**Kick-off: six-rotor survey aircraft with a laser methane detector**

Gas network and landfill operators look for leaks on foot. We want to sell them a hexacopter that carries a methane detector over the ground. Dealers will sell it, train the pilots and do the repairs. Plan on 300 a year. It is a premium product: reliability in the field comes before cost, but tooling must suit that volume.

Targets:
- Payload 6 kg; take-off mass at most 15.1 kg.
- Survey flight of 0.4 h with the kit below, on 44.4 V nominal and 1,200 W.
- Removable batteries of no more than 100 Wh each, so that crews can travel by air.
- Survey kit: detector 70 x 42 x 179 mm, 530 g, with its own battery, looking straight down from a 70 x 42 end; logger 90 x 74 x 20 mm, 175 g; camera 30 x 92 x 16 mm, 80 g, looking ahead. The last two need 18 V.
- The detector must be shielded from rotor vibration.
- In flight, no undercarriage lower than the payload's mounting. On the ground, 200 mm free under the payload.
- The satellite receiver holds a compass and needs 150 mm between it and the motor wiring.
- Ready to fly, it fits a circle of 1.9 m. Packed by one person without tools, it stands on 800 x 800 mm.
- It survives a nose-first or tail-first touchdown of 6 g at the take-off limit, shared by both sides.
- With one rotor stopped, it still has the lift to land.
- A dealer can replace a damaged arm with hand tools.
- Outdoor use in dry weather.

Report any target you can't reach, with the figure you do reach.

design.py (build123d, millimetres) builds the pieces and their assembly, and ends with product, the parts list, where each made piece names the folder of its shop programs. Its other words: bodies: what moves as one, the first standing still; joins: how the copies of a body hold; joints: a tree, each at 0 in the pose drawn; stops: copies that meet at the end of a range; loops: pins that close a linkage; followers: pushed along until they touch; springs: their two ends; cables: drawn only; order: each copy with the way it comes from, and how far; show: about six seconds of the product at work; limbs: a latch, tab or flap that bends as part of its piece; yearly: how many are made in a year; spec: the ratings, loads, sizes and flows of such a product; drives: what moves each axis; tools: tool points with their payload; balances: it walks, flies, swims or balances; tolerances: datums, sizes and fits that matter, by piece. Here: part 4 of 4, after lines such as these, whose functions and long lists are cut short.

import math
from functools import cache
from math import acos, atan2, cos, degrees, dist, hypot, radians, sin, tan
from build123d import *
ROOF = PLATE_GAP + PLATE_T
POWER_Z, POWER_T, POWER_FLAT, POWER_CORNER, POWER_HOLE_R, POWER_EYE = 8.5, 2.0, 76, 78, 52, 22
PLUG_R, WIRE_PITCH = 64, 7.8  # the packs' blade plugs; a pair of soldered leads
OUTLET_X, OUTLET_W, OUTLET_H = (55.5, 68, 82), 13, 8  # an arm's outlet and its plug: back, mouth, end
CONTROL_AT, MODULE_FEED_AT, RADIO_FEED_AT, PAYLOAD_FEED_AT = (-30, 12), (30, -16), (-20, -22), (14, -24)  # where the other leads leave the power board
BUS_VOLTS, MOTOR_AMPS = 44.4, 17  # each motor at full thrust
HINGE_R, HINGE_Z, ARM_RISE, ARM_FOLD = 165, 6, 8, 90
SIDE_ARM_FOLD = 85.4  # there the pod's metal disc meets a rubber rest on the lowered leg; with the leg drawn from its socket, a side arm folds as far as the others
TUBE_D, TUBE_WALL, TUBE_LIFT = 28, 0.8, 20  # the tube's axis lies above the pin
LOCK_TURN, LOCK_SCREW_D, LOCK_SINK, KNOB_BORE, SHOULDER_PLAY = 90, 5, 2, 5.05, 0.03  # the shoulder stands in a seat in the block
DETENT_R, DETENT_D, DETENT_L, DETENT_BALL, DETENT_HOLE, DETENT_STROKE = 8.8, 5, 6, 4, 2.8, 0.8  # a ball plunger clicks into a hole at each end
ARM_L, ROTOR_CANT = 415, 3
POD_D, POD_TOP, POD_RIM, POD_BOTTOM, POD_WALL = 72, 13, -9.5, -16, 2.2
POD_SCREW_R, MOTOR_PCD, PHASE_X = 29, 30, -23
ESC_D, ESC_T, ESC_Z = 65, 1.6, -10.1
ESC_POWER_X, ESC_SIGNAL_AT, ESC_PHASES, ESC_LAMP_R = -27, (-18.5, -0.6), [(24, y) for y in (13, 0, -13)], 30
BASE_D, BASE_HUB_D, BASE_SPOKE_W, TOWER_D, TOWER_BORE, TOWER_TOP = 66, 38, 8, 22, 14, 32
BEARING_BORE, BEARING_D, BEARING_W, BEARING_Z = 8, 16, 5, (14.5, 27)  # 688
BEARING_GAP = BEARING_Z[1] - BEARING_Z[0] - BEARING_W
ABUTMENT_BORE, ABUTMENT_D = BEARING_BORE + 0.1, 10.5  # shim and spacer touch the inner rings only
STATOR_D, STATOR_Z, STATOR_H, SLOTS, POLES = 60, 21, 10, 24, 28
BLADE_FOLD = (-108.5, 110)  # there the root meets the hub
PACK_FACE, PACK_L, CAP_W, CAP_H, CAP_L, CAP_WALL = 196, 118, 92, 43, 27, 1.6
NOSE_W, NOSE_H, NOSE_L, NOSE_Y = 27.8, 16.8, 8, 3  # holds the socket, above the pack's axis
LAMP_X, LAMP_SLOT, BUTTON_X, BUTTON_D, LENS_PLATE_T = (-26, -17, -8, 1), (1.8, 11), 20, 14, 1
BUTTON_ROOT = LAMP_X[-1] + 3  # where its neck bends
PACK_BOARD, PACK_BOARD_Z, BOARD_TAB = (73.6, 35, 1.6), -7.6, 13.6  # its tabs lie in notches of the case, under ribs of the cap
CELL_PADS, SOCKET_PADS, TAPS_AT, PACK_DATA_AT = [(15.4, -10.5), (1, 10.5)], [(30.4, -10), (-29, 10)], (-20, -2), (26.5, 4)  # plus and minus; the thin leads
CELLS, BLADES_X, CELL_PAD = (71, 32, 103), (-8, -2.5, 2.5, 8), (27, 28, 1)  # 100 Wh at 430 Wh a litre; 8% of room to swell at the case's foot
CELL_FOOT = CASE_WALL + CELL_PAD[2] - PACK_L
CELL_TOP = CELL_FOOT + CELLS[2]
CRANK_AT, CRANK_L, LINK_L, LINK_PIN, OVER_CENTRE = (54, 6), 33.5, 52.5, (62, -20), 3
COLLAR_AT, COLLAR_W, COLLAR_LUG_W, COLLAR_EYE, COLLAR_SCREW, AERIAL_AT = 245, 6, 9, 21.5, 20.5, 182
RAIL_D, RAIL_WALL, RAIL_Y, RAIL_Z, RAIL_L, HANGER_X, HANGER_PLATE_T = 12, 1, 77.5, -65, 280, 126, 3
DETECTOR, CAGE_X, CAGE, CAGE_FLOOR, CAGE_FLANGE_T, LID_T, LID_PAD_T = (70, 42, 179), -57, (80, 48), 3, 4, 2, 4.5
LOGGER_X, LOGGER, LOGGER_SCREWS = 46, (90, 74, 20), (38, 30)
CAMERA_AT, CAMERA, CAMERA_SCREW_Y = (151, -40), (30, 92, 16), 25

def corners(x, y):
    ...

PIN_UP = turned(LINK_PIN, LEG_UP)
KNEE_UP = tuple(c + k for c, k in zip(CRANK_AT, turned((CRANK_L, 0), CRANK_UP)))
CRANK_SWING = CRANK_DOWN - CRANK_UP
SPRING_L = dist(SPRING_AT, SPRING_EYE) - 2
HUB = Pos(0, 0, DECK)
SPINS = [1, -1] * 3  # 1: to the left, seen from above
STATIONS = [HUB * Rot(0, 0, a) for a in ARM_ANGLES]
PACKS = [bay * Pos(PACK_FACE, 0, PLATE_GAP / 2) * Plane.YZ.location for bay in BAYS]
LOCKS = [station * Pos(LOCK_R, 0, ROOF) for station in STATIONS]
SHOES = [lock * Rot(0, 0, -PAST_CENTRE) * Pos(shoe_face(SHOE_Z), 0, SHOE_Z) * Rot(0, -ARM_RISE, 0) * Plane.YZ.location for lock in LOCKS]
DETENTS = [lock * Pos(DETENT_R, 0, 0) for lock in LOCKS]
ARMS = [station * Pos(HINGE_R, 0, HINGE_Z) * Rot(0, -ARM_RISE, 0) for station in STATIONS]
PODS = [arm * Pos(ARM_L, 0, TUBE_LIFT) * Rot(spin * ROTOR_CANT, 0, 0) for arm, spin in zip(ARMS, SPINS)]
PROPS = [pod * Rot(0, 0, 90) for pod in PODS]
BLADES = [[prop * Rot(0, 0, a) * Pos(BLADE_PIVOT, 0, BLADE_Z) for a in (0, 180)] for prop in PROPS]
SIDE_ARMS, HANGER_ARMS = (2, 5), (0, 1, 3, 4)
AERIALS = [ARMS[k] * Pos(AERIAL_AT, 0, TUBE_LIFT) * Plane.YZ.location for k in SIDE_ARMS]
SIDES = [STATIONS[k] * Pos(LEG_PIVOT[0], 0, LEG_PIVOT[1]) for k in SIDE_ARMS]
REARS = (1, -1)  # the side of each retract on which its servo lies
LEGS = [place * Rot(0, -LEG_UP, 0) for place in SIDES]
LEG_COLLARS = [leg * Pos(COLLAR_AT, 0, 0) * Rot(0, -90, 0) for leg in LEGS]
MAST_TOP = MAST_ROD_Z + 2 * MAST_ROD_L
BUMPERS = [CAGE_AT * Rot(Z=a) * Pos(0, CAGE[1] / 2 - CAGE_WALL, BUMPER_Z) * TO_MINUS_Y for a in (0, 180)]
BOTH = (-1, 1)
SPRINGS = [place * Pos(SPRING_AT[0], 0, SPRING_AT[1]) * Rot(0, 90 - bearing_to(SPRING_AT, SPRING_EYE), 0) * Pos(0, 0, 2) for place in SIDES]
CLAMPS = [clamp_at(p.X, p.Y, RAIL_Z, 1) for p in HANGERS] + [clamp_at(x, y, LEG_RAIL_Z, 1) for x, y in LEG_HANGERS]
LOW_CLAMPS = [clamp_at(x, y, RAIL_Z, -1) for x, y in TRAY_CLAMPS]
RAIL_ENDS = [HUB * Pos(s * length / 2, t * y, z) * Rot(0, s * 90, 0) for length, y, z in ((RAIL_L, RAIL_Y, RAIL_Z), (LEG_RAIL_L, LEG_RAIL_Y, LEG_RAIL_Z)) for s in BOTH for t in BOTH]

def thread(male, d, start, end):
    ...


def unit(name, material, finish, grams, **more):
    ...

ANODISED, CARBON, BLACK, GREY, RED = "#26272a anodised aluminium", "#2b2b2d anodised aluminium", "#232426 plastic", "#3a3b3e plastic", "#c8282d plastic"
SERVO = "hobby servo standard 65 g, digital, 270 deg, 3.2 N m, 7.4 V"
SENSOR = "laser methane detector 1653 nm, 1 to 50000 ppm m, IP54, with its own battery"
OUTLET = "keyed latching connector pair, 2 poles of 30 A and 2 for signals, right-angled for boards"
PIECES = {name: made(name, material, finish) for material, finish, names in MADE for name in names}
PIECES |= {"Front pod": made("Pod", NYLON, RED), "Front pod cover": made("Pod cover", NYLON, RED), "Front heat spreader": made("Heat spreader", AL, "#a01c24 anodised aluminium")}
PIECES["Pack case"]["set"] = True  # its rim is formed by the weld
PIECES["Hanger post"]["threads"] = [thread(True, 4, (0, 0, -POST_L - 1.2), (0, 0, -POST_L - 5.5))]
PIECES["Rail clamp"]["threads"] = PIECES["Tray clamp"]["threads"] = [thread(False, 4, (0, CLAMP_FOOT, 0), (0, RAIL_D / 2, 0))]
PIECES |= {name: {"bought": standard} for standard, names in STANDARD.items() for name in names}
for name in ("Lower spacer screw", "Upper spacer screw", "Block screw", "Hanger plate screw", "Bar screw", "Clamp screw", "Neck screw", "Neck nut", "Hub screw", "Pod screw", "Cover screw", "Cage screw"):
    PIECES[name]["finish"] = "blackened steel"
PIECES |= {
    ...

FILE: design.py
    "Servo gear head": unit(SERVO, "aluminium", "aluminium", 27),
    "Servo output": unit(SERVO, "steel", "steel", 2),
    "Cell stack": unit("lithium polymer cell stack 6S, 22.2 V 4.5 Ah, 15 C, with balance leads and thermistor", "lithium polymer pouch cells", "aluminium", 495),
    "Cell pad": unit("double-sided foam tape 27 x 28 x 1", "foam", "black foam", 0.1),
    "Cell cushion": unit("self-adhesive foam pad 56 x 28 x 3", "foam", "black foam", 0.45),
    "Cell spacer": unit("double-sided foam block 6 x 6 x 6", "foam", "black foam", 0.03),
    "Pack socket": unit("battery blade socket, 4 poles, 60 A, with solder tabs 10 wide", "PBT with copper contacts", BLACK, 7),
    "Blade plug": unit("battery blade plug, 4 poles, 60 A, for boards", "PBT with copper blades", BLACK, 8),
    "Arm outlet": unit(OUTLET, "PA with gilt brass contacts", BLACK, 2),
    "Arm plug": unit(OUTLET, "PA with gilt brass contacts", BLACK, 2),
    "Flight controller": unit("flight controller with inertial unit and barometer, 9 V 5 W", "aluminium", "grey paint", 66),
    "Power module": unit("power module, 12 to 52 V in, 9 V 3 A and 7.4 V 8 A out, with two three-wire servo ports and their pulse inputs", "aluminium", "grey paint", 45),
    "Radio": unit("control and video radio 2.4 GHz, 5 km, 12 to 52 V 8 W", "aluminium", "grey paint", 70),
    "Satellite receiver": unit("satellite receiver with compass, 9 V 1 W", "ASA", "#d8dadc plastic", 45),
    "Aerial": unit("blade aerial 2.4 GHz", "ASA", "#55575a plastic", 8),
    "Methane detector": unit(SENSOR, "ABS", BLACK, 460),
    "Detector front": unit(SENSOR, "ABS", "#f0a018 plastic", 39),
    "Detector display": unit(SENSOR, "glass", "#2c3040 plastic", 12),
    "Detector key": unit(SENSOR, "silicone", RED, 1),
    "Detector optics": unit(SENSOR, "glass", "#8f98a3 plastic", 17),
    "Logger": unit("data logger with card slot and position input, 18 V 3 W", "aluminium", "#333437 paint", 175, threads=[thread(False, 3, (x, y, 0), (x, y, 7)) for x, y in corners(*LOGGER_SCREWS)]),
    "Camera": unit("high-definition camera with encoder, 18 V 4 W", "aluminium", "#333437 paint", 80,
                   threads=[thread(False, 3, (0, s * CAMERA_SCREW_Y, 0), (0, s * CAMERA_SCREW_Y, 7)) for s in BOTH]),
}


def of(name, k=0, each=1):
    """The copies of a piece that belong to arm, pack or leg number k, counted from 0."""
    return [f"{name}-{k * each + i + 1}" for i in range(each)]


def one(name, k=0):
    return f"{name}-{k + 1}"


def coloured(name, k):
    """Pods, their covers and their spreaders are red on the two front arms."""
    return one(f"Front {name.lower()}", k) if k < 2 else one(name, k - 2)


def point(place, x=0.0, y=0.0, z=0.0):
    return [round(v, 3) for v in (place * Pos(x, y, z)).position]


def way(place, x=0.0, y=0.0, z=0.0):
    return [round(v, 6) for v in ((place * Pos(x, y, z)).position - place.position).normalized()]


def blade(k, i):
    return one("Left blade" if SPINS[k] > 0 else "Right blade", k // 2 * 2 + i)


def hinge(name, on, moves, place, axis, **more):
    return {"name": name, "type": "hinge", "on": on, "moves": moves, "at": point(place), "axis": way(place, *axis), **more}


X, Y, Z, BACK, LEFT, BELOW = (1, 0, 0), (0, 1, 0), (0, 0, 1), (-1, 0, 0), (0, -1, 0), (0, 0, -1)
SIX, SIDE_NAMES = range(6), ("left", "right")
BODIES, JOINS, JOINTS, STOPS, LOOPS, DRIVES, FOLLOWERS = {"frame": ["Lower plate-1"]}, [], [], [], [], [], []

for k in SIX:
    n, arm, rotor, pod = k + 1, f"arm {k + 1}", f"rotor {k + 1}", coloured("Pod", k)
    BODIES[arm] = [pod, coloured("Pod cover", k), coloured("Heat spreader", k), *of("Pod screw", k, 4), *of("Motor screw", k, 4),
                   *[one(p, k) for p in ("Arm socket", "Catch pin", "Cable grommet", "Arm tube", "Neck rivet", "Neck mandrel", "Speed controller", "Thermal pad", "Motor plate", "Motor base", "Stator", "Windings")],
                   *[c for p in ("Hinge bush", "Rivet", "Rivet mandrel", "Pod lens", "Neck screw", "Neck nut", "Bearing outer ring") for c in of(p, k, 2)]]
    BODIES[f"lock {n}"], BODIES[f"click {n}"] = [one(p, k) for p in ("Lock knob", "Lock shoe", "Lock pad", "Detent case")], of("Detent ball", k)
    BODIES[rotor] = [*[one(p, k) for p in ("Motor bell", "Magnet ring", "Motor shaft", "Bearing spacer", "Shaft shim", "Shaft circlip", "Propeller hub", "Hub plate")],
                     *[c for p in ("Bearing inner ring", "Hub screw", "Blade screw", "Blade spring", "Blade washer") for c in of(p, k, 2)]]
    JOINS += [[one("Arm tube", k), one("Arm socket", k), "glue"], [one("Catch pin", k), one("Arm socket", k), "glue"], [pod, one("Arm tube", k), "clamp"],
              [one("Stator", k), one("Motor base", k), "glue"], [one("Magnet ring", k), one("Motor bell", k), "glue"], [one("Motor shaft", k), one("Motor bell", k), "press"],
              *[[c, one("Arm socket", k), "press"] for c in [*of("Hinge bush", k, 2), one("Cable grommet", k)]], *[[c, coloured("Pod cover", k), "glue"] for c in of("Pod lens", k, 2)],
              *[[c, one("Motor base", k), "press"] for c in of("Bearing outer ring", k, 2)], [one("Thermal pad", k), coloured("Heat spreader", k), "glue"],
              *[[c, one("Motor shaft", k), "press"] for c in of("Bearing inner ring", k, 2)],  # a push fit, so that the bell draws out once its clip is off
              *[[m, r, "crimp"] for m, r in zip([*of("Rivet mandrel", k, 2), one("Neck mandrel", k)], [*of("Rivet", k, 2), one("Neck rivet", k)])],  # gripped as the rivet is set
              [one("Pack case", k), one("Pack cap", k), "weld"], [one("Pack lens", k), one("Pack cap", k), "glue"], [one("Pack socket", k), one("Pack case", k), "glue"],
              *[[one("Cell pad", k), one(p, k), "glue"] for p in ("Cell stack", "Pack socket")], *[[c, one("Cell stack", k), "glue"] for c in of("Cell cushion", k, 2) + of("Cell spacer", k, 2)],
              *[[c, one("Pack board", k), "glue"] for c in of("Cell spacer", k, 2)], [one("Detent case", k), one("Lock knob", k), "press"],
              *[[one("Lock pad", k), one(p, k), "glue"] for p in ("Lock knob", "Lock shoe")],
              *[[one("Pack cap", k), one("Bay half", k + i), "snap"] for i in (0, 6)], *[[one(p, k), "Power board-1", "solder"] for p in ("Blade plug", "Arm outlet")]]
    JOINTS.append(hinge(f"lock {n}", "frame", f"lock {n}", LOCKS[k], Z, range=[0, LOCK_TURN], holds_by=[one("Wave washer", k), one("Lock knob", k)]))
    STOPS += [{"joint": f"lock {n}", "at": at, "between": [one("Lock knob", k), "Upper plate-1"]} for at in (0, LOCK_TURN)]
    JOINTS.append(hinge(f"click {n}", f"lock {n}", f"click {n}", DETENTS[k], Z, range=[0, DETENT_STROKE]) | {"type": "slide"})
    FOLLOWERS.append({"joint": f"click {n}", "between": [one("Detent ball", k), "Upper plate-1"], "toward": -1})
    if k in SIDE_ARMS:
        s = SIDE_ARMS.index(k)
        JOINTS.append(hinge(f"fold {n}", "frame", arm, ARMS[k], Y, range=[0, SIDE_ARM_FOLD], after={f"lock {n}": LOCK_TURN, f"{SIDE_NAMES[s]} retract": CRANK_SWING}, lifted=True,
                            holds_by=[one("Lock shoe", k), one("Catch pin", k)]))
        STOPS.append({"joint": f"fold {n}", "at": SIDE_ARM_FOLD, "between": [coloured("Heat spreader", k), one("Arm rest", s)]})
    else:
        JOINTS.append(hinge(f"fold {n}", "frame", arm, ARMS[k], Y, range=[0, ARM_FOLD], after={f"lock {n}": LOCK_TURN}, lifted=True, holds_by=[one("Lock shoe", k), one("Catch pin", k)]))
        STOPS.append({"joint": f"fold {n}", "at": ARM_FOLD, "between": [one("Arm socket", k), one("Hanger plate", HANGER_ARMS.index(k))]})
    STOPS.append({"joint": f"fold {n}", "at": 0, "between": [one("Arm socket", k), one("Hinge block", k)]})
    JOINTS.append(hinge(rotor, arm, rotor, PODS[k], (0, 0, SPINS[k])))
    DRIVES.append({"joint": rotor, "by": [one("Stator", k), one("Magnet ring", k)], "rated": 0.6, "peak": 1.4, "speed": 27600, "brake": False})
    for i in (0, 1):
        name = f"blade {n}{'ab'[i]}"
        BODIES[name] = [blade(k, i), one("Blade bush", 2 * k + i)]
        JOINS.append([*BODIES[name], "press"])
        JOINTS.append(hinge(name, rotor, name, BLADES[k][i], (0, 0, SPINS[k]), range=list(BLADE_FOLD), holds_by=[one("Blade spring", 2 * k + i), blade(k, i)]))
        STOPS += [{"joint": name, "at": at, "between": [blade(k, i), one("Propeller hub", k)]} for at in BLADE_FOLD]

for s, (name, k) in enumerate(zip(SIDE_NAMES, SIDE_ARMS)):
    crank, link, leg = f"{name} crank", f"{name} link", f"{name} leg"
    BODIES[f"arm {k + 1}"] += [one(p, s) for p in ("Collar", "Collar screw", "Collar nut", "Aerial", "Aerial screw", "Aerial nut")]
    BODIES[crank] = [*of("Crank arm", s, 2), *[one(p, s) for p in ("Crank shaft", "Crank stub", "Knee shaft", "Servo output")]]
    BODIES[link] = of("Retract link", s, 2)
    BODIES[leg] = [*[one(p, s) for p in ("Leg socket", "Leg tube", "Leg lock screw", "Arm rest", "Tee", "Skid tube", "Thumb screw", "Thumb screw nut", "Link pin", "Link clip")], *[one(p, s + 2) for p in ("Collar", "Collar screw", "Collar nut")],
                   *[c for p in ("Leg bush", "Leg clamp screw", "Tee screw", "Tee nut", "Skid cap") for c in of(p, s, 2)]]
    rear, front = (2 * s + 1, 2 * s) if REARS[s] > 0 else (2 * s, 2 * s + 1)
    JOINS += [[one("Collar", s), one("Arm tube", k), "clamp"], [one("Collar", s + 2), one("Leg tube", s), "clamp"], [one("Leg socket", s), one("Leg tube", s), "clamp"],
              [one("Crank shaft", s), one("Crank arm", rear), "press"], [one("Crank stub", s), one("Crank arm", front), "press"],
              [one("Thumb screw nut", s), one("Tee", s), "press"], [one("Arm rest", s), one("Leg tube", s), "glue"], *[[c, one("Retract bar", s), "press"] for c in of("Cheek dowel", s, 4)]]
    for i in (2 * s, 2 * s + 1):
        JOINS += [[one("Crank bush", i), one("Retract cheek", i), "press"], [one("Stop pin", i), one("Retract cheek", i), "press"], [one("Knee shaft", s), one("Crank arm", i), "press"],
                  [one("Leg bush", i), one("Leg socket", s), "press"], [one("Skid cap", i), one("Skid tube", s), "press"]]
    JOINTS += [hinge(f"{name} retract", "frame", crank, SIDES[s] * Pos(CRANK_AT[0], 0, CRANK_AT[1]), LEFT, range=[0, CRANK_SWING], lifted=True),
               hinge(f"{name} knee", crank, link, SIDES[s] * Pos(KNEE_UP[0], 0, KNEE_UP[1]), LEFT), hinge(leg, "frame", leg, SIDES[s], Y)]
    LOOPS.append({"between": [link, leg], "at": point(SIDES[s], PIN_UP[0], 0, PIN_UP[1]), "axis": way(SIDES[s], *Y)})
    STOPS.append({"joint": f"{name} retract", "at": CRANK_SWING, "between": [one("Crank arm", rear), one("Stop pin", rear)]})
    # The leg's weight asks up to 1.5 N m of the crank; the spring leaves 0.7 of it. Down, the knee rests on its stop pins
    DRIVES.append({"joint": f"{name} retract", "by": [one("Servo gear head", s), one("Servo output", s)], "rated": 1.1, "peak": 3.2, "speed": 30, "brake": False})

LOWER_NUTS, UPPER_NUTS = of("Clinch bush", 0, 11)[:4], of("Clinch bush", 0, 11)[4:]
JOINS += [[c, "Lower plate-1", "press"] for c in of("Standoff", 0, 6) + LOWER_NUTS] + [[c, "Upper plate-1", "press"] for c in UPPER_NUTS]  # clinched
JOINS += [["Flight controller-1", "Upper plate-1", "glue"], ["Power module-1", "Upper plate-1", "glue"], ["Radio-1", "Lower plate-1", "glue"],
          ["Satellite receiver-1", "Mast seat-1", "glue"]]  # on double-sided tape, which peels off for a change
JOINS += [["Lid pad-1", "Cage lid-1", "glue"], ["Mast rod-1", "Mast foot-1", "glue"], ["Mast rod-1", "Mast sleeve-1", "glue"], ["Mast rod-2", "Mast sleeve-1", "glue"],
          ["Mast rod-2", "Mast seat-1", "glue"], *[[c, "Cage-1", "glue"] for c in of("Bumper", 0, 2)], *[[c, "Cage lid-1", "press"] for c in of("Lid insert", 0, 4)],
          ["Detector display-1", "Detector front-1", "glue"], ["Detector optics-1", "Methane detector-1", "glue"]]
JOINS += [[one("Rail clamp", i), one("Leg rail" if i >= 4 else "Payload rail", int(place.position.Y > 0)), "clamp"] for i, place in enumerate(CLAMPS)]
JOINS += [[one("Tray clamp", i), one("Payload rail", int(place.position.Y > 0)), "clamp"] for i, place in enumerate(LOW_CLAMPS)]
JOINS += [[one("Rail cap", i), one("Leg rail" if i >= 4 else "Payload rail", int(place.position.Y > 0)), "press"] for i, place in enumerate(RAIL_ENDS)]


# ---------------------------------------------------------------- order of assembly
def put(copies, place=None, towards=None, travel=0):
    """One step; towards is the side that the copies come from, in the axes of place."""
    step = {"put": [copies] if isinstance(copies, str) else list(copies)}
    return step | {"from": way(place, *towards), "travel": travel} if place else step


def group(name, steps, place, towards, travel):
    return [{"group": name, "steps": steps}, put(f"@{name}", place, towards, travel)]


def sides(copies, place, travel, inward=False):
    """A pair whose first copy lies at -y."""
    return [put(c, place, (0, -s if inward else s, 0), travel) for c, s in zip(copies, BOTH)]


def collar_steps(i, place):
    return [put(one("Collar screw", i), place, LEFT, 16), put(one("Collar nut", i), place, Y, 8)]


def arm_steps(k):
    pod, arm = PODS[k], ARMS[k]
    inner, outer = of("Bearing inner ring", k, 2), of("Bearing outer ring", k, 2)
    bell = [put(of("Motor bell", k)), put(of("Magnet ring", k), pod, BELOW, 20), put(of("Motor shaft", k), pod, Z, 32)]
    # As the bell goes in, a hollow anvil stands under the lower inner ring, and the base hangs free
    motor = [put(of("Motor base", k)), put([inner[0], outer[0]], pod, BELOW, 10), put(of("Bearing spacer", k), pod, Z, 15), put([inner[1], outer[1]], pod, Z, 8),
             put([one("Stator", k), one("Windings", k)], pod, Z, 18),
             *group(f"bell {k + 1}", bell, pod, Z, 25), put(of("Shaft shim", k), pod, BELOW, 6), put(of("Shaft circlip", k), pod, BELOW, 6)]
    cover = [put(coloured("Pod cover", k)), put(of("Pod lens", k, 2), pod, BELOW, 8), put(coloured("Heat spreader", k), pod, Z, 10), put(of("Thermal pad", k), pod, Z, 6)]
    drive = [put(coloured("Pod", k)), *group(f"motor {k + 1}", motor, pod, Z, 12), put(of("Motor plate", k), pod, BELOW, 30), put(of("Motor screw", k, 4), pod, BELOW, 30), put(of("Speed controller", k), pod, BELOW, 30),
             *group(f"pod cover {k + 1}", cover, pod, BELOW, 16), put(of("Pod screw", k, 4), pod, BELOW, 15)]
    steps = [put(of("Arm socket", k)), *sides(of("Hinge bush", k, 2), arm, 8), put(of("Catch pin", k), arm, Z, 10),
             put(of("Arm tube", k), arm, X, 45), *sides(zip(of("Rivet", k, 2), of("Rivet mandrel", k, 2)), arm, 10)]
    if k in SIDE_ARMS:
        s = SIDE_ARMS.index(k)
        steps += [put(of("Collar", s), arm, X, 205), *collar_steps(s, AERIALS[s]), put(of("Aerial", s), arm, Y, 15), put(of("Aerial screw", s), arm, X, 20), put(of("Aerial nut", s), arm, BACK, 8)]
    # The leads are soldered to the controller on the bench; their plug, 15.3 across its corners, is drawn through neck, tube and socket (20) as the pod goes on
    steps += [*group(f"drive {k + 1}", drive, arm, X, 45), put([one("Neck rivet", k), one("Neck mandrel", k)], pod, (0, SPINS[k], 0), 10),
              put(of("Neck screw", k, 2), pod, LEFT, 20), put(of("Neck nut", k, 2), pod, Y, 10), put(of("Cable grommet", k), arm, BACK, 16)]
    return [*group(f"arm {k + 1}", steps, STATIONS[k], X, 30), put(of("Hinge pin", k), STATIONS[k], LEFT, 50),
            *[put(of(p, k), STATIONS[k], Y, 10) for p in ("Hinge spring", "Hinge washer", "Hinge screw")], put(of("Arm plug", k), STATIONS[k], X, 8)]


def leg_steps(s):
    place, leg, name, rear, front = SIDES[s], LEGS[s], SIDE_NAMES[s], (0, REARS[s], 0), (0, -REARS[s], 0)
    first, last = (2 * s, 2 * s + 1)[::REARS[s]]
    cheek = lambda i, outside, inside: group(f"cheek {i + 1}", [put(of("Retract cheek", i)), put(of("Crank bush", i), place, inside, 8), put(of("Stop pin", i), place, outside, 12)], place, outside, 24)
    # Shaft and stub are pressed into their arms on an anvil, and the arms onto the knee shaft, before the linkage goes between the cheeks
    crank = lambda i, shaft, outside: group(f"crank {i + 1}", [put(of("Crank arm", i)), put(of(shaft, s), place, outside, 8)], place, outside, 8)
    knee = [put(of("Knee shaft", s)), *sides(of("Retract link", s, 2), place, 12), *crank(first, "Crank stub", front), *crank(last, "Crank shaft", rear)]
    linkage = [put(of("Leg socket", s)), *sides(of("Leg bush", s, 2), place, 12), put(of("Leg clamp screw", s, 2), leg, LEFT, 25), *group(f"{name} knee", knee, place, Z, 60),
               put(of("Link pin", s), leg, LEFT, 50), put(of("Link clip", s), leg, BACK, 10)]
    # The servo plate floats on its clearance holes until the spline has centred it
    servo = [put(of("Servo plate", s)), put([one(p, s) for p in ("Servo case", "Servo gear head", "Servo output")], place, rear, 22), put(of("Servo screw", s, 4), place, rear, 10)]
    skid = [put(of("Leg tube", s)), put(of("Collar", s + 2), leg, X, 220), *collar_steps(s + 2, LEG_COLLARS[s]), put(of("Tee", s), leg, X, 45), put(of("Skid tube", s), leg, Y, 310),
            put(of("Tee screw", s, 2), leg, Z, 32), put(of("Tee nut", s, 2), leg, BELOW, 8), put(of("Thumb screw", s), leg, Z, 50),
            put(of("Thumb screw nut", s), leg, BELOW, 12), *sides(of("Skid cap", s, 2), leg, 32), put(of("Arm rest", s), leg, Z, 10)]
    hook_on = {"path": [[length * v for v in way(place, *towards)] for length, towards in ((14, front), (12, X), (40, front))]}
    return [*cheek(first, front, rear), put(of("Cheek screw", s, 2), place, front, 15), put(of("Leg pin", s), place, front, 65), put(of("Pivot sleeve", first), place, rear, 62),
            *group(f"{name} linkage", linkage, place, rear, 62), put(of("Pivot sleeve", last), place, rear, 18), put(of("Spring bar", s), place, rear, 10), *cheek(last, rear, front),
            put(of("Leg clip", s), place, BELOW, 12), put(of("Servo spacer", s, 3), place, rear, 5),
            *group(f"{name} servo", servo, place, rear, 8), put(of("Long servo plate screw", s, 2) + of("Servo plate screw", s), place, rear, 37), *group(f"{name} leg", skid, leg, X, 45),
            put(of("Leg lock screw", s), leg, BELOW, 48), put(of("Leg spring", s)) | hook_on]


def pack_steps(k):
    """Cells, board and socket are soldered and plugged together in the open, and go into the case as one."""
    pack = PACKS[k]
    core = [put(of("Cell stack", k)), *sides(of("Cell cushion", k, 2), pack, 5), put(of("Cell pad", k), pack, BELOW, 5), put(of("Pack socket", k), pack, BELOW, 5),
            put(of("Cell spacer", k, 2), pack, Z, 5), put(of("Pack board", k), pack, Z, 8)]
    face = [put(of("Pack cap", k)), put(of("Pack lens", k), pack, BELOW, 40)]
    return group(f"pack {k + 1}", [put(of("Pack case", k)), *group(f"cells {k + 1}", core, pack, Z, 130), *group(f"pack face {k + 1}", face, pack, Z, 40)], pack, Z, 110)


def propeller_steps(k):
    prop = PROPS[k]
    blades = [step for i in (0, 1) for step in group(f"blade {k + 1}{'ab'[i]}", [put(blade(k, i)), put(of("Blade bush", 2 * k + i), prop, Z, 8)], prop, Z, 15)]
    steps = [put(of("Propeller hub", k)), put(of("Blade spring", k, 2), prop, Z, 10), *blades, put(of("Blade washer", k, 2), prop, Z, 5),
             put(of("Hub plate", k), prop, Z, 8), put(of("Blade screw", k, 2), prop, Z, 22)]
    return [*group(f"propeller {k + 1}", steps, prop, Z, 8), put(of("Hub screw", k, 2), prop, Z, 28)]


def knob_steps(k):
    shoe = group(f"shoe {k + 1}", [put(of("Lock pad", k)), put(of("Lock shoe", k), SHOES[k], BELOW, 4)], SHOES[k], LEFT, 12)
    return group(f"knob {k + 1}", [put(of("Lock knob", k)), *shoe, put([one("Detent case", k), one("Detent ball", k)], HUB, BELOW, 8)], HUB, Z, 10)

def bar_steps(s):
    return group(f"bar {s + 1}", [put(of("Retract bar", s)), *sides([of("Cheek dowel", 2 * s + i, 2) for i in (0, 1)], SIDES[s], 10)], HUB, BELOW, 10)


def tray_steps(i):
    return [put(of("Tray clamp", i, 4), HUB, Z, 8), put(of("Tray screw", i, 4), HUB, BELOW, 12)]


def hanger_steps(i):
    """The clamp is screwed home on its post first; the post then turns until the clamp lies in line."""
    return group(f"hanger {i + 1}", [put(of("Hanger post", i)), put(of("Rail clamp", i), HUB, BELOW, 10)], HUB, BELOW, 8)


def steps_of(function, numbers):
    return [step for k in numbers for step in function(k)]


MAST_STEPS = [put("Mast rod-1"), put("Mast sleeve-1", HUB, Z, 20), put("Mast rod-2", HUB, Z, 20), put("Mast seat-1", HUB, Z, 15), put("Satellite receiver-1", HUB, Z, 10)]
CAGE_STEPS = [put("Detector tray-1"), *[put([*of("Damper plate", i, 2), one("Damper rubber", i)], HUB, Z, 15) for i in range(4)], put(of("Damper nut", 0, 4), HUB, BELOW, 12),
              *group("lid", [put("Cage lid-1"), put(of("Lid insert", 0, 4), HUB, Z, 6), put("Lid pad-1", HUB, BELOW, 10)], HUB, Z, 12), put(of("Damper nut", 1, 4), HUB, Z, 10), *tray_steps(0)]
DETECTOR_STEPS = [put("Cage-1"), *[put(of("Bumper", i), place, Z, 8) for i, place in enumerate(BUMPERS)],
                  put(["Methane detector-1", "Detector front-1", "Detector display-1", *of("Detector key", 0, 2), "Detector optics-1"], HUB, Z, 190)]
ORDER = [
    put("Lower plate-1"), put(of("Standoff", 0, 6), HUB, BELOW, 12), put(LOWER_NUTS, HUB, Z, 6),
    *group("power board", [put("Power board-1"), put(of("Blade plug", 0, 6), HUB, Z, 10), put(of("Arm outlet", 0, 6), HUB, Z, 10)], HUB, Z, 15),
    put(of("Board screw", 0, 6), HUB, Z, 10),
    put(of("Hanger plate", 0, 4), HUB, BELOW, 8), *steps_of(hanger_steps, range(4)), put(of("Post screw", 0, 4), HUB, Z, 15),
    put(of("Hinge block", 0, 6), HUB, Z, 10), put(of("Hanger plate screw", 0, 16), HUB, BELOW, 14),
    put(of("Plate spacer", 0, 12), HUB, Z, 10), put(of("Lower spacer screw", 0, 12), HUB, BELOW, 10),
    *steps_of(bar_steps, (0, 1)), put(of("Bar screw", 0, 8), HUB, BELOW, 22),
    put("Radio-1", HUB, BELOW, 10), put("Cover-2", HUB, BELOW, 60), put(of("Cover screw", 1, 4), HUB, BELOW, 8),
    *steps_of(arm_steps, SIX), *steps_of(leg_steps, (0, 1)),
    put(of("Rail spacer", 0, 4), HUB, BELOW, 5), put(of("Rail clamp", 1, 4), HUB, BELOW, 10), put(of("Rail spacer screw", 0, 4), HUB, Z, 20),
    put(of("Leg rail", 0, 2), HUB, X, 220), put(of("Clamp screw", 1, 4), HUB, BELOW, 12), put(of("Rail cap", 2, 2), HUB, BACK, 10), put(of("Rail cap", 3, 2), HUB, X, 10),
    put(of("Bay half", 0, 6), HUB, Z, 50), put(of("Bay half", 1, 6), HUB, Z, 30),
    *group("roof", [put("Upper plate-1"), put(UPPER_NUTS, HUB, BELOW, 6)], HUB, Z, 15),
    put(of("Block screw", 0, 24) + of("Upper spacer screw", 0, 12), HUB, Z, 12),
    *steps_of(knob_steps, SIX), put(of("Wave washer", 0, 6), HUB, Z, 10), put(of("Lock screw", 0, 6), HUB, Z, 28),
    put(["Flight controller-1", "Power module-1"], HUB, Z, 10), put("Cover-1", HUB, Z, 25), put(of("Cover screw", 0, 4), HUB, Z, 8),
    put("Mast foot-1", HUB, Z, 10), put(of("Mast screw", 0, 3), HUB, Z, 45), *group("mast", MAST_STEPS, HUB, Z, 30),
    *group("detector", CAGE_STEPS, HUB, BELOW, 30),
    *group("logger", [put("Logger tray-1"), put(["Logger-1", "Camera-1"], HUB, BELOW, 10), put(of("Unit screw", 0, 6), HUB, Z, 12), *tray_steps(1)], HUB, BELOW, 30),
    put(of("Payload rail", 0, 2), HUB, X, 290), put(of("Clamp screw", 0, 4) + of("Clamp screw", 1, 8), HUB, BELOW, 22), put(of("Rail cap", 0, 2), HUB, BACK, 10), put(of("Rail cap", 1, 2), HUB, X, 10),
    *group("cage", DETECTOR_STEPS, HUB, BELOW, 50), put(of("Cage screw", 0, 4), HUB, BELOW, 20),
    *steps_of(pack_steps, SIX), *steps_of(propeller_steps, SIX),
]


# ---------------------------------------------------------------- electrics
# Pack, 6: 22.2 V 4.5 Ah. Cells > 50 A fuse, shunt and switches on the pack board > sleeved copper straps 0.4 x 10, soldered through its slots > socket > blade plug.
# On and stop: any pack's button calls the other five and the flight controller over the isolated data pair, so one press cuts all six packs and every drive.
#   The pair floats: each pack, and the power board for the flight controller's 3.3 V serial port, speaks and listens through optocouplers; no pack voltage reaches that port.
#   The packs close only if all six answer and their voltages lie within 0.5 V, first through 22 ohms each, which charge the bus's 3 mF in 0.2 s. In flight the pilot stops the motors by radio.
# Motor bus: 44.4 V (50.4 full): two packs in series, three such strings side by side on the power board; 27 A in hover, 100 A at full thrust.
# Motor, 6: speed controller in its pod, 17 A at full thrust, 25 A rated, 460 uF for 7 A of ripple; 30 A fuse > outlet > plug > 14 AWG pair and a signal lead through the tube; three phases through the pod's deck.
#   Two step-down converters in it give 12 V for the gate drivers and 3.3 V for processor and lamps.
#   No encoder or brake: the controller reads the back voltage and brakes electrically.
# 18 V 3 A: converter on the power board > logger and camera. The detector has its own battery, and a data lead to the logger.
# 9 V 3 A and 7.4 V 8 A: power module, fed from the bus > flight controller, satellite receiver; the two servos (4 A stalled, potentiometer inside).
#   Their pulses go from the flight controller to the module, and from its two servo ports, with the 7.4 V, down one three-core lead to each.
# Radio: fed from the bus; data to the flight controller, video from the camera, one coaxial lead to each aerial.
def cable(d, finish, *runs):
    """runs: (body, place, points in that place); each point takes its direction from its neighbours."""
    spots = [(body, Vector(point(place, *p))) for body, place, points in runs for p in points]
    through = []
    for i, (body, spot) in enumerate(spots):
        heading = spots[min(i + 1, len(spots) - 1)][1] - spots[max(i - 1, 0)][1]
        through.append([body, list(spot), [round(v, 4) for v in heading.normalized()]])
    return {"d": d, "finish": f"{finish} rubber", "through": through}


def beside_cells(s, start, end_y):
    """The way of a flat lead from the board, along the side of the cells and under their foot, to the socket."""
    (x, y), flank, floor = start, s * (CELLS[0] / 2 + 0.5), CELL_FOOT - 0.5
    return [(x, y, PACK_BOARD_Z), (x + s * 2.2, y, CELL_TOP + 2.4), (flank - s * 1.6, y, CELL_TOP + 1.8), (flank, y, CELL_TOP - 0.4), (flank, y, CELL_TOP - 4), (flank, y, floor + 6),
            (flank, y, floor + 2.2), (flank - s * 2.2, y, floor), (flank - s * 6, y, floor), (s * 16, end_y, floor), (s * 12, end_y, floor - 0.9)]


BOARD_TOP, ESC_TOP, SOCKET_H = POWER_Z + POWER_T, ESC_Z + ESC_T, 4.3
CABLES = []
for k in SIX:
    arm = f"arm {k + 1}"
    leads = [(3.2, finish, 2 * s, 0, (ESC_POWER_X, s * WIRE_PITCH / 2, ESC_TOP)) for s, finish in ((1, "red"), (-1, "black"))]
    for d, finish, y, lift, end in leads + [(2.5, "grey", 0, 3.5, (*ESC_SIGNAL_AT, ESC_TOP + SOCKET_H))]:
        loop = [(x, y, z + lift) for x, z in ((OUTLET_X[2], BOARD_TOP + 3), (99, 17), (110, 32), (122, 29), (130, 10), (143, 7))]  # slack for the fold
        CABLES.append(cable(d, finish, ("frame", STATIONS[k], loop), (arm, ARMS[k], [(-6, y, 17 + lift), (12, y, 18 + lift), (ARM_L - 60, y, TUBE_LIFT + lift)]),
                            (arm, PODS[k], [(-37, y, 1 + lift), (end[0] - 3, end[1], lift - 1), end])))
    for (x, y), up in zip(ESC_PHASES, ((PHASE_X + 1.4, 1.65), (PHASE_X - 1.4, 0), (PHASE_X + 1.4, -1.65))):
        CABLES.append(cable(3.2, "black", (arm, PODS[k], [(x, y, ESC_TOP), (x - 4, 0.8 * y, -1), (0, 2 * up[1], 0.5), (up[0] + 8, 2 * up[1], 2), (*up, POD_TOP - 2.5), (*up, STATOR_Z - 2.5)])))
    for s, finish, cells, socket in zip((1, -1), ("red", "black"), CELL_PADS, SOCKET_PADS):
        CABLES.append(cable(3.2, finish, ("frame", PACKS[k], [(*cells, CELL_TOP), (*cells, PACK_BOARD_Z)])))
        CABLES.append(cable(0.7, finish, ("frame", PACKS[k], beside_cells(s, socket, NOSE_Y - s * 3))))
    CABLES.append(cable(0.6, "grey", ("frame", PACKS[k], beside_cells(1, (PACK_DATA_AT[0] + 2.3, PACK_DATA_AT[1]), NOSE_Y + 4))))  # flat data pair
    CABLES.append(cable(2, "white", ("frame", PACKS[k], [(TAPS_AT[0], TAPS_AT[1] - 10, CELL_TOP), (TAPS_AT[0], TAPS_AT[1] - 3, PACK_BOARD_Z - 1.6)])))  # balance leads and thermistor
CABLES += [
    cable(3.5, "black", ("frame", HUB, [(*MODULE_FEED_AT, BOARD_TOP), (46, -12, 36), (48, -14, 50), (40, -28, 53), (24.5, -30, 52)])),  # bus to power module
    cable(4, "grey", ("frame", HUB, [(*CONTROL_AT, BOARD_TOP + SOCKET_H), (-47, 12, 34), (-48, 13, 48), (-42, 14, 55), (-31, 14, 55)])),  # flight controller to the six arm outlets
    cable(3, "black", ("frame", HUB, [(-24.5, -18, 52), (-35, -15, 55), (-39, -5, 56), (-31, 2, 55)])),  # power module to flight controller
    cable(2, "orange", ("frame", HUB, [(31, 26, 55), (40, 21, 59), (42, -6, 60), (35, -17, 54), (24.5, -18, 52)])),  # the servos' pulses, to the power module
    cable(3, "black", ("frame", HUB, [(31, 14, 55), (56, 8, 51), (74, 7, 50), (89, 26, 54), (98, 34, 90), (100, 35, 200), (101.5, 35.5, ROOF + MAST_TOP + 3)])),  # satellite receiver
    cable(3, "black", ("frame", HUB, [(31, 2, 55), (46, 2, 50), (44, 2, 36), (4, 2, 20), (3, 6, 5), (4, 30, 4), (6, 39, -3), (24, 36, -12), (42, 20, -12), (33, 12, -12)])),  # data to the radio
    cable(3, "black", ("frame", HUB, [(*RADIO_FEED_AT, POWER_Z), (-10, -34, 4), (-8, -39, -4), (-26, -36, -12), (-42, -20, -12), (-33, -12, -12)])),  # bus to the radio
    cable(3.5, "black", ("frame", HUB, [(*PAYLOAD_FEED_AT, POWER_Z), (10, -34, 4), (10, -39, -4), (48, -20, -7), (70, -6, -7), (100, -4, -24), (112, -14, -70), (108, -14, -84), (90, -12, -89)])),  # 18 V to logger
    cable(3, "black", ("frame", HUB, [(90, 0, -89), (108, -2, -90), (122, -8, -88), (CAMERA_AT[0] - 14, -4, -88)])),  # 18 V on to the camera
    cable(3.2, "black", ("frame", HUB, [(CAMERA_AT[0] - 14, 2, -88), (116, 6, -98), (70, 60, -104), (48, 120, -82), (52, 165, -68), (105, 180, -66), (146, 140, -66), (148, 98, -60), (120, 40, -30),
                                        (72, 6, -7), (50, 4, -9), (33, 0, -12)])),  # video to the radio
    cable(3, "black", ("frame", HUB, [(CAGE_X + DETECTOR[0] / 2, 6, -200), (-4, 16, -190), (16, 56, -130), (44, 110, -96), (60, 150, -78), (82, 146, -74), (92, 100, -92), (100, 50, -100), (106, 20, -92),
                                      (90, 12, -89)])),  # detector to logger
    cable(3.2, "black", ("frame", HUB, [(2, -12, -89), (-6, -26, -98), (-40, -46, -104), (-100, -52, -96), (-138, -28, -72), (-130, 10, -50), (-96, 6, -14), (-70, 2, -7), (-50, 0, -9),
                                        (-33, 0, -12)])),  # logger to the radio, and so to the flight controller
]
for s, k in enumerate(SIDE_ARMS):
    y, arm = 1 - 2 * s, f"arm {k + 1}"
    CABLES.append(cable(2.6, "orange", ("frame", HUB, [(-24.5, -36 + 6 * y, 52), (-39 + 3 * y, -33 + 6 * y, 54), (-48 + y, -12 + 6 * y, 56), (-48, y * 7, 46), (-40, y * 5, 32), (-5, y * 4, 20), (-3, y * 7, 5),
                                                       (-3, y * 30, 4), (-2, y * 39, -4), (-30, y * 32, -6), (-56, y * 12, -6), (-72, y * 8, -6), (-92, y * 40, -12), (-104, y * 112, -38),
                                                       (-96, y * 160, -42), (-82, y * 166, -49), (-78, y * 154, -50)])))  # servo
    CABLES.append(cable(1.8, "black", ("frame", HUB, [(33, -12 * y, -12), (48, y * 2, -8), (72, y * 10, -6), (98, y * 50, -12), (112, y * 110, -22), (92, y * 150, -26), (56, y * 150, -18), (40, y * 176, -4)]),
                        (arm, ARMS[k], [(52, 0, 2), (100, 6, 4), (AERIAL_AT - 10, 20, 2), (AERIAL_AT + 3, COLLAR_EYE, 2)])))  # aerial


def spin(turns):
    return {f"rotor {k + 1}": 360 * turns for k in SIX}


def legs(angle):
    return {f"{name} retract": angle for name in SIDE_NAMES}


def every(joint, angle):
    return {f"{joint} {k + 1}": angle for k in SIX}


# The spacer is as long as the base's shoulders stand apart, within the bearings' end play
GAP_PLACE, ON_SHOULDER, ON_NOSE = 0.02, (TOWER_BORE + BEARING_D) / 4, ABUTMENT_D / 2 - 0.5
TOLERANCES = {
    "Motor base": {"features": [{"at": [ON_SHOULDER, 0, z], "place": GAP_PLACE} for z in (BEARING_Z[0] + BEARING_W, BEARING_Z[1])]},
    "Bearing spacer": {"features": [{"at": [ON_NOSE, 0, BEARING_GAP], "place": GAP_PLACE}]},
}

product = {
    "name": "Hexacopter with laser methane detector",
    "yearly": 300,
    "pieces": PIECES,
    "bodies": BODIES,
    "joins": JOINS,
    "joints": JOINTS,
    "stops": STOPS,
    "loops": LOOPS,
    "followers": FOLLOWERS,
    "drives": DRIVES,
    "springs": [{"copy": one("Leg spring", s), "from": ["frame", point(SPRINGS[s])], "to": [f"{name} leg", point(SPRINGS[s], z=SPRING_L)]} for s, name in enumerate(SIDE_NAMES)],
    "limbs": [{"name": f"button {k + 1}", "of": one("Pack lens", k), "box": [[BUTTON_ROOT, -9, -6], [BUTTON_X + 9, 9, 0]], "at": point(PACKS[k], BUTTON_ROOT, 0, -CAP_WALL - LENS_PLATE_T / 2),
               "axis": way(PACKS[k], *Y), "range": [0, 2]} for k in SIX],
    # Hover asks 0.52 N m of each motor with the survey kit of 1.1 kg, the rated 0.6 at 13.3 kg in all, and 0.68 at 15.1, for the 16 minutes that the packs then last
    "tools": [{"on": "Payload rail-1", "at": point(HUB, 0, 0, RAIL_Z), "payload_kg": 6}],
    "balances": True,
    "cables": CABLES,
    "order": ORDER,
    "tolerances": TOLERANCES,
    "show": [
        {"move": spin(3), "seconds": 1.2, "steady": True},
        {"move": spin(7) | legs(CRANK_SWING), "seconds": 1.6, "steady": True},
        {"move": every("lock", LOCK_TURN), "seconds": 0.4},
        {"move": every("fold", 45), "seconds": 0.8},
        {"move": every("fold", 0), "seconds": 0.8},
        {"move": every("lock", 0), "seconds": 0.4},
        {"move": spin(11) | legs(0), "seconds": 1.6, "steady": True},
    ],
    "spec": {"grams": 10500, "volts": BUS_VOLTS, "watts": 1200, "run_hours": 0.4,
             "loads": [{"on": "Propeller hub-1", "newtons": 50, "way": way(PODS[0], *Z)}, *[{"on": c, "newtons": 30, "way": list(BELOW)} for c in of("Payload rail", 0, 2)]]},  # full thrust; 6 kg of payload
}
